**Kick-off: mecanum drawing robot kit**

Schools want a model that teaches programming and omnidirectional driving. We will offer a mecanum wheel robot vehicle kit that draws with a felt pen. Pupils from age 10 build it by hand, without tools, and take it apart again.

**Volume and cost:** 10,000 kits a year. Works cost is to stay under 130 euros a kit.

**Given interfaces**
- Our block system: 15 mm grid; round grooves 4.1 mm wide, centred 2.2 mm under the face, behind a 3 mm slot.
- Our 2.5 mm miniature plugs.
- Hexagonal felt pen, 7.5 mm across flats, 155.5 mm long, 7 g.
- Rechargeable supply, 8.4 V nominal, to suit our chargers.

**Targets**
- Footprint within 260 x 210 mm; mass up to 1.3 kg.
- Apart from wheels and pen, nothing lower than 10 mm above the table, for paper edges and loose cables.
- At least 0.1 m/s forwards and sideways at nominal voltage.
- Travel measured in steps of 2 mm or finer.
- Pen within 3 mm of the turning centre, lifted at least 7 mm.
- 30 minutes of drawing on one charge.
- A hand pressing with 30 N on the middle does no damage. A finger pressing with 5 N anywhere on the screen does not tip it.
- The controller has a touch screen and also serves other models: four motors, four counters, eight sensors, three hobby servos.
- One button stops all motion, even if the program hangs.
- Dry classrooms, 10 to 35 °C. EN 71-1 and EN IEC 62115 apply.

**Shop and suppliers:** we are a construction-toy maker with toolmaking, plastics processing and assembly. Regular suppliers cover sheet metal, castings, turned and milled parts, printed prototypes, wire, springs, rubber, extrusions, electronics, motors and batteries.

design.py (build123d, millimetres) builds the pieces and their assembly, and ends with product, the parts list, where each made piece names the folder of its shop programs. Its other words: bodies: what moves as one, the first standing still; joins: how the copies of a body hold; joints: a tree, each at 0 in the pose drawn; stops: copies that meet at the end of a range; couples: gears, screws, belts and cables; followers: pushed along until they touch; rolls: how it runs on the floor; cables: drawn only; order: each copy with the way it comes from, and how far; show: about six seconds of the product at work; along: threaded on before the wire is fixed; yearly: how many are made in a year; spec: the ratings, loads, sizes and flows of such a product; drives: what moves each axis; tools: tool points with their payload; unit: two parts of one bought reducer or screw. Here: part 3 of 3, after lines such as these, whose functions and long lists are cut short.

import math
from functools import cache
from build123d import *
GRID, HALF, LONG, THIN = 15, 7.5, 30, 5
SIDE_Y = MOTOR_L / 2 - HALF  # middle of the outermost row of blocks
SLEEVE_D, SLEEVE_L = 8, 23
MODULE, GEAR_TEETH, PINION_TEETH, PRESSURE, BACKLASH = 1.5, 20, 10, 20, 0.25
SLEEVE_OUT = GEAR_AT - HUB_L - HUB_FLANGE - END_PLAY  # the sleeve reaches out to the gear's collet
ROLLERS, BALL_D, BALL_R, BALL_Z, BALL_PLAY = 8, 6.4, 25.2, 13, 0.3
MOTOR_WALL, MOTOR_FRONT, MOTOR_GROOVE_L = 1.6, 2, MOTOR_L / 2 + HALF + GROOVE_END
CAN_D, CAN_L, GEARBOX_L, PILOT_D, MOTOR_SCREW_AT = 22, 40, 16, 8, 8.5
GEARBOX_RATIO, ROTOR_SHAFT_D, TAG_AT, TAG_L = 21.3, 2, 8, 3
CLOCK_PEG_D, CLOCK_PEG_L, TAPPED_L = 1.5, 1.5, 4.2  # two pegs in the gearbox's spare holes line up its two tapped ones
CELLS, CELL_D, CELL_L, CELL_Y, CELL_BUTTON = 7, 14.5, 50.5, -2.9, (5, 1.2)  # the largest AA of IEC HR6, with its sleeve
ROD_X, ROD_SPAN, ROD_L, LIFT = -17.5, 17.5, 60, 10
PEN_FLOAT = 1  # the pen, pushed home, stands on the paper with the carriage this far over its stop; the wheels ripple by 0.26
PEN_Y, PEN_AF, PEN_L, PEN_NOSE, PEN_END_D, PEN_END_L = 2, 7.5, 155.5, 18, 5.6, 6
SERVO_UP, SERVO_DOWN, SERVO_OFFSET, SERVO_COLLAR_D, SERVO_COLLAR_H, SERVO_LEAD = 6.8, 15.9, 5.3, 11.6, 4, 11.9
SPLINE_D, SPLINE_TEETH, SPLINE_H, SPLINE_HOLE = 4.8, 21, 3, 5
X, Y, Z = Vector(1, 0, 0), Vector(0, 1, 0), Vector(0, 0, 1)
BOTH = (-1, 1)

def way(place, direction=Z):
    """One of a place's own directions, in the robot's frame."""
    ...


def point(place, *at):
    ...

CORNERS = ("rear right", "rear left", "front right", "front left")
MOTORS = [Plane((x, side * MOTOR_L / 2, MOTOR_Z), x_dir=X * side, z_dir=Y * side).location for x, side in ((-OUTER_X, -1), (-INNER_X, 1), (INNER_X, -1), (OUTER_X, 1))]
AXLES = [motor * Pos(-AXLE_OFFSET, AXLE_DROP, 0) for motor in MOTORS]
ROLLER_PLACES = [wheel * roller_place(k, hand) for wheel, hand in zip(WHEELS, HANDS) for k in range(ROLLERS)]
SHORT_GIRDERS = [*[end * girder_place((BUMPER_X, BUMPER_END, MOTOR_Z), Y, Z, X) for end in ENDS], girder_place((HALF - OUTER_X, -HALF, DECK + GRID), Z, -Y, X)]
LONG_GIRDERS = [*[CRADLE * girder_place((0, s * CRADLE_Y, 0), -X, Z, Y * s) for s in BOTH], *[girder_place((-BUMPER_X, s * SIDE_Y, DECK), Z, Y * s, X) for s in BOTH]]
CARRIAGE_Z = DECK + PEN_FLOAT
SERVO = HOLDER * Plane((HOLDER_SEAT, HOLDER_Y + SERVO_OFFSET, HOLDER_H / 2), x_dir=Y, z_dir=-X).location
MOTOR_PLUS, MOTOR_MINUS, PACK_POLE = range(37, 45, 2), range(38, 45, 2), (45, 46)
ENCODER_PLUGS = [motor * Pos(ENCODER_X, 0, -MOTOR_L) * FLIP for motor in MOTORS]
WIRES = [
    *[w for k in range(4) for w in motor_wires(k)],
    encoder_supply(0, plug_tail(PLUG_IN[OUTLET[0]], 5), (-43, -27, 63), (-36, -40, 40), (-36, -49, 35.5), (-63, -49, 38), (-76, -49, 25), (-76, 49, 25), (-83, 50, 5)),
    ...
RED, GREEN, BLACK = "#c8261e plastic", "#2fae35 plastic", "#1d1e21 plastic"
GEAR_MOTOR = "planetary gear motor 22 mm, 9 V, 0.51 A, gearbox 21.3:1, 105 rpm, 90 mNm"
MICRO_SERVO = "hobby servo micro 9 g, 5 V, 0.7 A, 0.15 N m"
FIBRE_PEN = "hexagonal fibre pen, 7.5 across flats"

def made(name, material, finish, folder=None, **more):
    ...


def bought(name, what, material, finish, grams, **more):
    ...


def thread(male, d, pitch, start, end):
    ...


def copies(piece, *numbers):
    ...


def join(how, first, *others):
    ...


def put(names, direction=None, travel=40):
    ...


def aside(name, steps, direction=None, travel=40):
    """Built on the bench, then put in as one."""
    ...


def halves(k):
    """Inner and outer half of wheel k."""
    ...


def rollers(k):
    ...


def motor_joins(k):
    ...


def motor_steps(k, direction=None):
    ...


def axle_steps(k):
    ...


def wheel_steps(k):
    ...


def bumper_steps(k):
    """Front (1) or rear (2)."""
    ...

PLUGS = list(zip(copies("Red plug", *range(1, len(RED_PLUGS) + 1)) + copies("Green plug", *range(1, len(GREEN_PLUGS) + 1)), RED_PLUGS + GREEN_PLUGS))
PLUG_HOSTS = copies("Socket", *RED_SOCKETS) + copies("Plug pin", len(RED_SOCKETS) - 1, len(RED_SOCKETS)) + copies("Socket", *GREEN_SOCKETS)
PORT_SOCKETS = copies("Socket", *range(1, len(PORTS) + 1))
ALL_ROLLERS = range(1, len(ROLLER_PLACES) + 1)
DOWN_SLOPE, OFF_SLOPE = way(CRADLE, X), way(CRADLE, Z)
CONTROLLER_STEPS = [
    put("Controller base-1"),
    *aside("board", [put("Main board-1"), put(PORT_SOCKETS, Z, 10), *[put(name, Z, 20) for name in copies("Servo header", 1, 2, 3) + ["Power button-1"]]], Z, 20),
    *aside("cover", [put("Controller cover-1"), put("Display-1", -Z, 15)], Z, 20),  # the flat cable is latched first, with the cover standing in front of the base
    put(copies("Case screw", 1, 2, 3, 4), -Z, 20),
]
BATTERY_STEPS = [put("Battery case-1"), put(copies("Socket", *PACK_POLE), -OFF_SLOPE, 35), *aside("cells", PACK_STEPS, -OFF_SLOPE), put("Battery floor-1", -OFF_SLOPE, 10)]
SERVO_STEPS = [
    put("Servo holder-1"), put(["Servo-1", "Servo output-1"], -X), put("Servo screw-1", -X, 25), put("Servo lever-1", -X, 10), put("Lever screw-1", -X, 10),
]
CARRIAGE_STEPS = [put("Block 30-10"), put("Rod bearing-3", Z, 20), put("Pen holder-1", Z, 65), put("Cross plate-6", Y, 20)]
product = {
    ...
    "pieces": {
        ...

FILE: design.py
        **bought("Gear motor", GEAR_MOTOR, "steel", "zinc steel", 40, threads=[thread(False, 2, 0.4, (s * MOTOR_SCREW_AT, 0, -MOTOR_FRONT), (s * MOTOR_SCREW_AT, 0, -MOTOR_FRONT - TAPPED_L)) for s in BOTH]),
        **bought("Motor rotor", GEAR_MOTOR, "steel", "copper", 13), **bought("Motor output", GEAR_MOTOR, "steel", "steel", 9),
        **bought("Encoder magnet", "ring magnet 10 x 2 x 3, six poles, axial, plastic-bonded anisotropic ferrite, Br 240 mT", "ferrite", "dark grey plastic", 1.1),
        "Motor screw": {"bought": "ISO10642 M2x5"},

        **bought("Encoder header", "pin header 1x3, 2.54 mm pitch, raised", "PBT", BLACK, 0.4), **bought("Servo header", "pin header 1x3, 2.54 mm pitch, low profile", "PBT", BLACK, 0.2),
        **bought("Encoder plug", "crimp socket housing 1x3, 2.54 mm pitch", "PA6", "#2f74d0 plastic", 0.4), **bought("Servo plug", "crimp socket housing 1x3, 2.54 mm pitch, servo", "PA6", BLACK, 0.4),
        **made("Socket", "brass C260", "nickel"), **made("Plug pin", "brass C260", "nickel"),
        **made("Red plug", "PA6", RED, "plug_shell"), **made("Green plug", "PA6", GREEN, "plug_shell"),
        **made("Controller base", "ABS", BLACK), **made("Controller cover", "ABS", BLACK), **made("Main board", "FR4", "green plastic"),
        **bought("Display", "TFT touch display 2.4 inch, 320 x 240, 3.3 V 0.2 W", "glass", "#596074 plastic", 14),
        **bought("Power button", "lit tactile switch 6 x 6, 12 V 50 mA", "PA6", "#2f74d0 plastic", 0.5),
        "Case screw": {"bought": "TAPPING 2.2x9.5"},
        **made("Battery case", "ABS", RED), **made("Battery floor", "ABS", RED),
        **made("Cell strap", "nickel silver", "nickel"), **made("Cell tab", "nickel silver", "nickel"),
        **bought("Cell", "NiMH cell AA, 1.2 V, 1800 mAh", "steel", "green plastic", 27), **bought("Battery fuse", "resettable strap fuse 15 V 4.2 A", "nickel", "nickel", 0.3),
        **made("Rod bearing", "acetal (POM)", RED), **made("Pen holder", "ABS", RED), **made("Pen collar", "acetal (POM)", RED),
        **made("Servo holder", "ABS", BLACK), **made("Servo lever", "acetal (POM)", BLACK),
        **bought("Servo", MICRO_SERVO, "PA6", BLACK, 8.3),
        **bought("Servo output", MICRO_SERVO, "POM", "white plastic", 0.7, threads=[thread(False, 2, 0.4, (0, 0, 0), (0, 0, -SPLINE_HOLE))]),
        "Servo screw": {"bought": "TAPPING 2x8"},
        "Lever screw": {"bought": "ISO7045 M2x6"},
        **bought("Pen", FIBRE_PEN, "PP", "#3cc03a plastic", 6.5), **bought("Pen end", FIBRE_PEN, "PP", BLACK, 0.4),
    },
    "bodies": {
        "frame": ["Motor housing-2"],
        **{f"{corner} wheel": [f"Axle-{k}", f"Gear-{k}", f"Gear collet-{k}", f"Wheel collet-{k}", *copies("Hub nut", k, k + 4), f"Clip ring-{k}", *halves(k)] for k, corner in enumerate(CORNERS, 1)},
        **{f"{corner} pinion": [f"Motor output-{k}", f"Pinion-{k}"] for k, corner in enumerate(CORNERS, 1)},
        **{f"{corner} rotor": [f"Motor rotor-{k}", f"Encoder magnet-{k}"] for k, corner in enumerate(CORNERS, 1)},
        **{f"roller {r}": [f"Roller spindle-{r}", f"Roller tread-{r}"] for r in ALL_ROLLERS},
        "lever": ["Servo output-1", "Servo lever-1", "Lever screw-1"],
        "carriage": ["Block 30-10", "Rod bearing-3", "Cross plate-6", "Pen holder-1", "Pen-1", "Pen end-1"],
    },
    "joins": [  # between blocks, "press" is a stud or rib that a hand slides into its groove and out again; friction holds it
        *[j for k in range(1, 5) for j in motor_joins(k)],
        *[[f"Roller tread-{r}", f"Roller spindle-{r}", "overmould"] for r in ALL_ROLLERS],
        # chassis
        *join("press", "Motor housing-2", *copies("Cross plate", 1, 2), *copies("Block 30", 7, 8)),
        *join("press", "Motor housing-3", *copies("Cross plate", 3, 4), "Servo holder-1", "Connector 15-5"),
        *[j for k in (1, 3) for j in join("press", f"Cross plate-{k}", *copies("Twin girder", 3, 4)) + join("press", f"Cross plate-{k + 1}", *copies("Twin girder", 5, 6))],
        # bumpers
        *join("press", "Motor housing-4", *copies("Block 30", 1, 2, 3)), *join("press", "Motor housing-1", *copies("Block 30", 4, 5, 6), "Twin girder-8"),
        *join("press", "Block 30-2", *copies("Block 30", 1, 3)), *join("press", "Block 30-5", *copies("Block 30", 4, 6)),
        *[j for k in (1, 2) for j in join("press", f"Twin girder-{k}", f"Block 30-{3 * k - 2}", f"Corner guard-{2 * k - 1}") + join("press", f"Girder 15-{k}", f"Block 30-{3 * k}", f"Corner guard-{2 * k}")],
        *[j for k in (1, 2) for j in join("press", f"Connector 45-{k}", *copies("Block 30", k, k + 1), f"Half block-{k}") + join("press", f"Connector 30-{k}", *copies("Block 30", 6 - k, 7 - k), f"Half block-{k + 4}")],
        # cradle and battery
        *[j for k in (1, 2) for j in join("press", f"Angle block-{k}", f"Half block-{k}", f"Girder 30-{k}") + join("press", f"Half block-{k + 2}", f"Girder 30-{k}", "Battery case-1")],
        *join("weld", "Battery case-1", "Battery floor-1"), *join("press", "Battery case-1", *copies("Socket", *PACK_POLE)),  # the floor is welded by ultrasound, the straps by spots
        *[j for k in range(1, CELLS - 1) for j in join("weld", f"Cell strap-{k}", *copies("Cell", k, k + 1))],
        *join("weld", "Battery fuse-1", *copies("Cell", CELLS - 1, CELLS)), *join("weld", "Cell tab-1", "Cell-1"), *join("weld", "Cell tab-2", f"Cell-{CELLS}"),
        # controller and its posts
        *[j for k in (1, 2) for j in join("press", f"Red spring cam-{k}", f"Half block-{k + 4}", f"Girder 30-{k + 2}")],
        *join("press", "Twin girder-8", "Girder 15-3"), *join("press", "Controller base-1", "Girder 15-3", *copies("Girder 30", 3, 4), *copies("Cable clip", 1, 2, 3, 4)),
        *[[f"Connector 15-{k}", f"Cable clip-{k}", "press"] for k in range(1, 5)],
        *join("solder", "Main board-1", *PORT_SOCKETS, *copies("Servo header", 1, 2, 3), "Power button-1"),
        *join("glue", "Display-1", "Controller cover-1"),  # a frame of double-sided tape
        *join("press", "Servo plug-1", "Servo header-1"),  # spring contacts, pulled off by hand
        # each pin is pressed into its shell for good; in the socket only its two legs spring, and a hand pulls it out
        *[j for k, ((shell, _), host) in enumerate(zip(PLUGS, PLUG_HOSTS), 1) for j in join("press", f"Plug pin-{k}", shell, host)],
        # tower and pen lift
        *join("press", "Block 30-8", "Twin girder-7", "Block 30-9", "Rod bearing-1", "Black spring cam-1"), *join("press", "Block 30-7", "Twin girder-7"),
        *join("press", "Block 30-9", "Top plate-1", "Rod bearing-2", "Black spring cam-2"), *join("press", "Cross plate-5", *copies("Black spring cam", 1, 2)),
        *[[f"Clip ring-{k + 4}", f"Guide rod-{k}", "press"] for k in (1, 2)],  # slit rings, which grip by their own spring
        *join("press", "Block 30-10", "Rod bearing-3", "Cross plate-6", "Pen holder-1"), *join("press", "Servo lever-1", "Servo output-1"),
        *join("press", "Pen collar-1", *copies("Motor housing", 2, 3)),
        *join("press", "Pen holder-1", "Pen-1"),  # a springy fork, through which the pen is slid down to the foot
    ],
    "joints": [
        *[{"name": f"{corner} wheel", "type": "hinge", "on": "frame", "moves": f"{corner} wheel", "at": point(axle, 0, 0, (SLEEVE_OUT - SLEEVE_L) / 2), "axis": Y} for corner, axle in zip(CORNERS, AXLES)],
        *[{"name": f"{corner} pinion", "type": "hinge", "on": "frame", "moves": f"{corner} pinion", "at": point(motor, 0, 0, -MOTOR_FRONT), "axis": Y} for corner, motor in zip(CORNERS, MOTORS)],
        *[{"name": f"{corner} rotor", "type": "hinge", "on": "frame", "moves": f"{corner} rotor", "at": point(motor, 0, 0, -CAN_L), "axis": Y} for corner, motor in zip(CORNERS, MOTORS)],
        *[{"name": f"roller {r}", "type": "hinge", "on": f"{CORNERS[(r - 1) // ROLLERS]} wheel", "moves": f"roller {r}", "at": place.position, "axis": way(place)} for r, place in zip(ALL_ROLLERS, ROLLER_PLACES)],
        {"name": "servo", "type": "hinge", "on": "frame", "moves": "lever", "at": point(SERVO, 0, 0, SERVO_UP + 2), "axis": X, "range": [-45, 25]},  # the unit turns 180; this is what the controller allows it
        {"name": "pen lift", "type": "slide", "on": "frame", "moves": "carriage", "at": [ROD_X, SIDE_Y, CARRIAGE_Z + GRID + HALF], "axis": Z, "range": [-PEN_FLOAT, LIFT - PEN_FLOAT]},
    ],
    "stops": [{"joint": "pen lift", "at": -PEN_FLOAT, "between": ["Rod bearing-3", "Rod bearing-1"]}, {"joint": "pen lift", "at": LIFT - PEN_FLOAT, "between": ["Cross plate-6", "Rod bearing-2"]}],
    "couples": [
        *[{"follows": f"{corner} pinion", "drive": f"{corner} wheel", "ratio": -GEAR_TEETH / PINION_TEETH, "between": [f"Pinion-{k}", f"Gear-{k}"]} for k, corner in enumerate(CORNERS, 1)],
        *[{"follows": f"{corner} rotor", "drive": f"{corner} pinion", "ratio": GEARBOX_RATIO, "between": [f"Motor rotor-{k}", f"Motor output-{k}"], "unit": True} for k, corner in enumerate(CORNERS, 1)],
    ],
    "followers": [{"joint": "pen lift", "between": ["Cross plate-6", "Servo lever-1"], "toward": -1}],
    "rolls": {"along": [1, 0, 0], "wheels": [[f"{corner} wheel", *copies("Roller tread", *rollers(k))] for k, corner in enumerate(CORNERS, 1)]},
    "drives": [
        # 90 mNm, and 98 rpm on the pack's 8.4 V, through the 2:1 spur stage, less its losses; the peak is at the controller's 1 A
        *[{"joint": f"{corner} wheel", "by": [f"Gear motor-{k}", f"Motor output-{k}"], "rated": 0.17, "peak": 0.33, "speed": 294} for k, corner in enumerate(CORNERS, 1)],
        {"joint": "servo", "by": ["Servo-1", "Servo output-1"], "rated": 0.05, "peak": 0.15, "speed": 500},
    ],
    "tools": [{"on": "Pen-1", "at": [0, PEN_Y, 0], "payload_kg": 0.007}],
    "cables": WIRES,
    "order": [
        # chassis, slid together across the robot
        *motor_steps(2), *axle_steps(1), *axle_steps(2), *motor_steps(1, True),
        put("Cross plate-2", Y, 80), put("Twin girder-5", Y, 80), put("Twin girder-6", Y, 80), put("Cross plate-4", Y, 80),
        *motor_steps(3, True), *axle_steps(3), *axle_steps(4), *motor_steps(4, True),
        *bumper_steps(1), *bumper_steps(2),
        # front post, servo, tower and carriage
        put("Twin girder-8", -Y, 100), put("Girder 15-3", way(SHORT_GIRDERS[2], Y), 20),
        *aside("servo", SERVO_STEPS, -Y, 110), put("Connector 15-5", -Y, 80),
        put("Block 30-7", Y, 110), put("Block 30-8", Y, 80), put("Twin girder-7", Z, 20), put("Rod bearing-1", Z, 35), put("Block 30-9", Y, 80),
        *aside("tower plate", [put("Cross plate-5"), put(copies("Black spring cam", 1, 2), Y, 15)], Z, 50),
        *aside("carriage", CARRIAGE_STEPS, Z, 95), put("Rod bearing-2", Z, 20),
        put("Clip ring-5", -Y, 30), put("Clip ring-6", Y, 30), put(copies("Guide rod", 1, 2), Z, 65), put("Top plate-1", Y, 80),
        # the pen's collar, and the plates and girders that shut it in
        put("Pen collar-1", -Y, 80), put("Cross plate-1", -Y, 80), put("Cross plate-3", -Y, 80), put("Twin girder-3", -Y, 80), put("Twin girder-4", -Y, 80),
        # controller
        put("Half block-5", -Y, 80), put("Half block-6", Y, 80), put("Red spring cam-1", -Y, 80), put("Red spring cam-2", Y, 80),
        put("Girder 30-3", way(LONG_GIRDERS[2], Y), 20), put("Girder 30-4", way(LONG_GIRDERS[3], Y), 80),
        *aside("controller", CONTROLLER_STEPS, -X, 100), put(copies("Cable clip", 1, 2, 3, 4), -Z, 16), put(copies("Connector 15", 1, 2, 3, 4), Z, 25),
        # cradle and battery
        *[step for k, s in enumerate(BOTH, 1) for step in (put(f"Half block-{k}", Y * s, 70), put(f"Angle block-{k}", Y * s, 70), put(f"Girder 30-{k}", way(LONG_GIRDERS[k - 1], Y), 70), put(f"Half block-{k + 2}", OFF_SLOPE))],
        *aside("battery", BATTERY_STEPS, OFF_SLOPE, 80),
        # leads, wheels and pen
        *[step for k, (shell, place) in enumerate(PLUGS, 1) for step in aside(f"plug {k}", [put(f"Plug pin-{k}"), put(shell, way(place), 15)], way(place), 15)],
        *[put(f"Encoder plug-{k}", way(place), 15) for k, place in enumerate(ENCODER_PLUGS, 1)], put("Servo plug-1", Z, 20),
        *[step for k in range(1, 5) for step in wheel_steps(k)],
        put(["Pen-1", "Pen end-1"], Z, 120),
    ],
    "show": [
        {"move": {"roll": 120}, "seconds": 1.3},
        {"move": {"servo": 25}, "seconds": 0.5},
        {"move": {"roll": 0}, "seconds": 1.3},
        {"move": {"servo": 0}, "seconds": 0.5},
        {"move": {"roll": 120}, "seconds": 1.3},
        {"move": {"servo": 25}, "seconds": 0.5},
    ],
    "spec": {
        "grams": 1170,
        "size": [235, 183, 155.5],
        "volts": 8.4,
        "work": [{"drive": "servo", "by": "motor", "out": "pen lift", "travel": 9, "newtons": 0.3, "rated": 50}],
    },
}
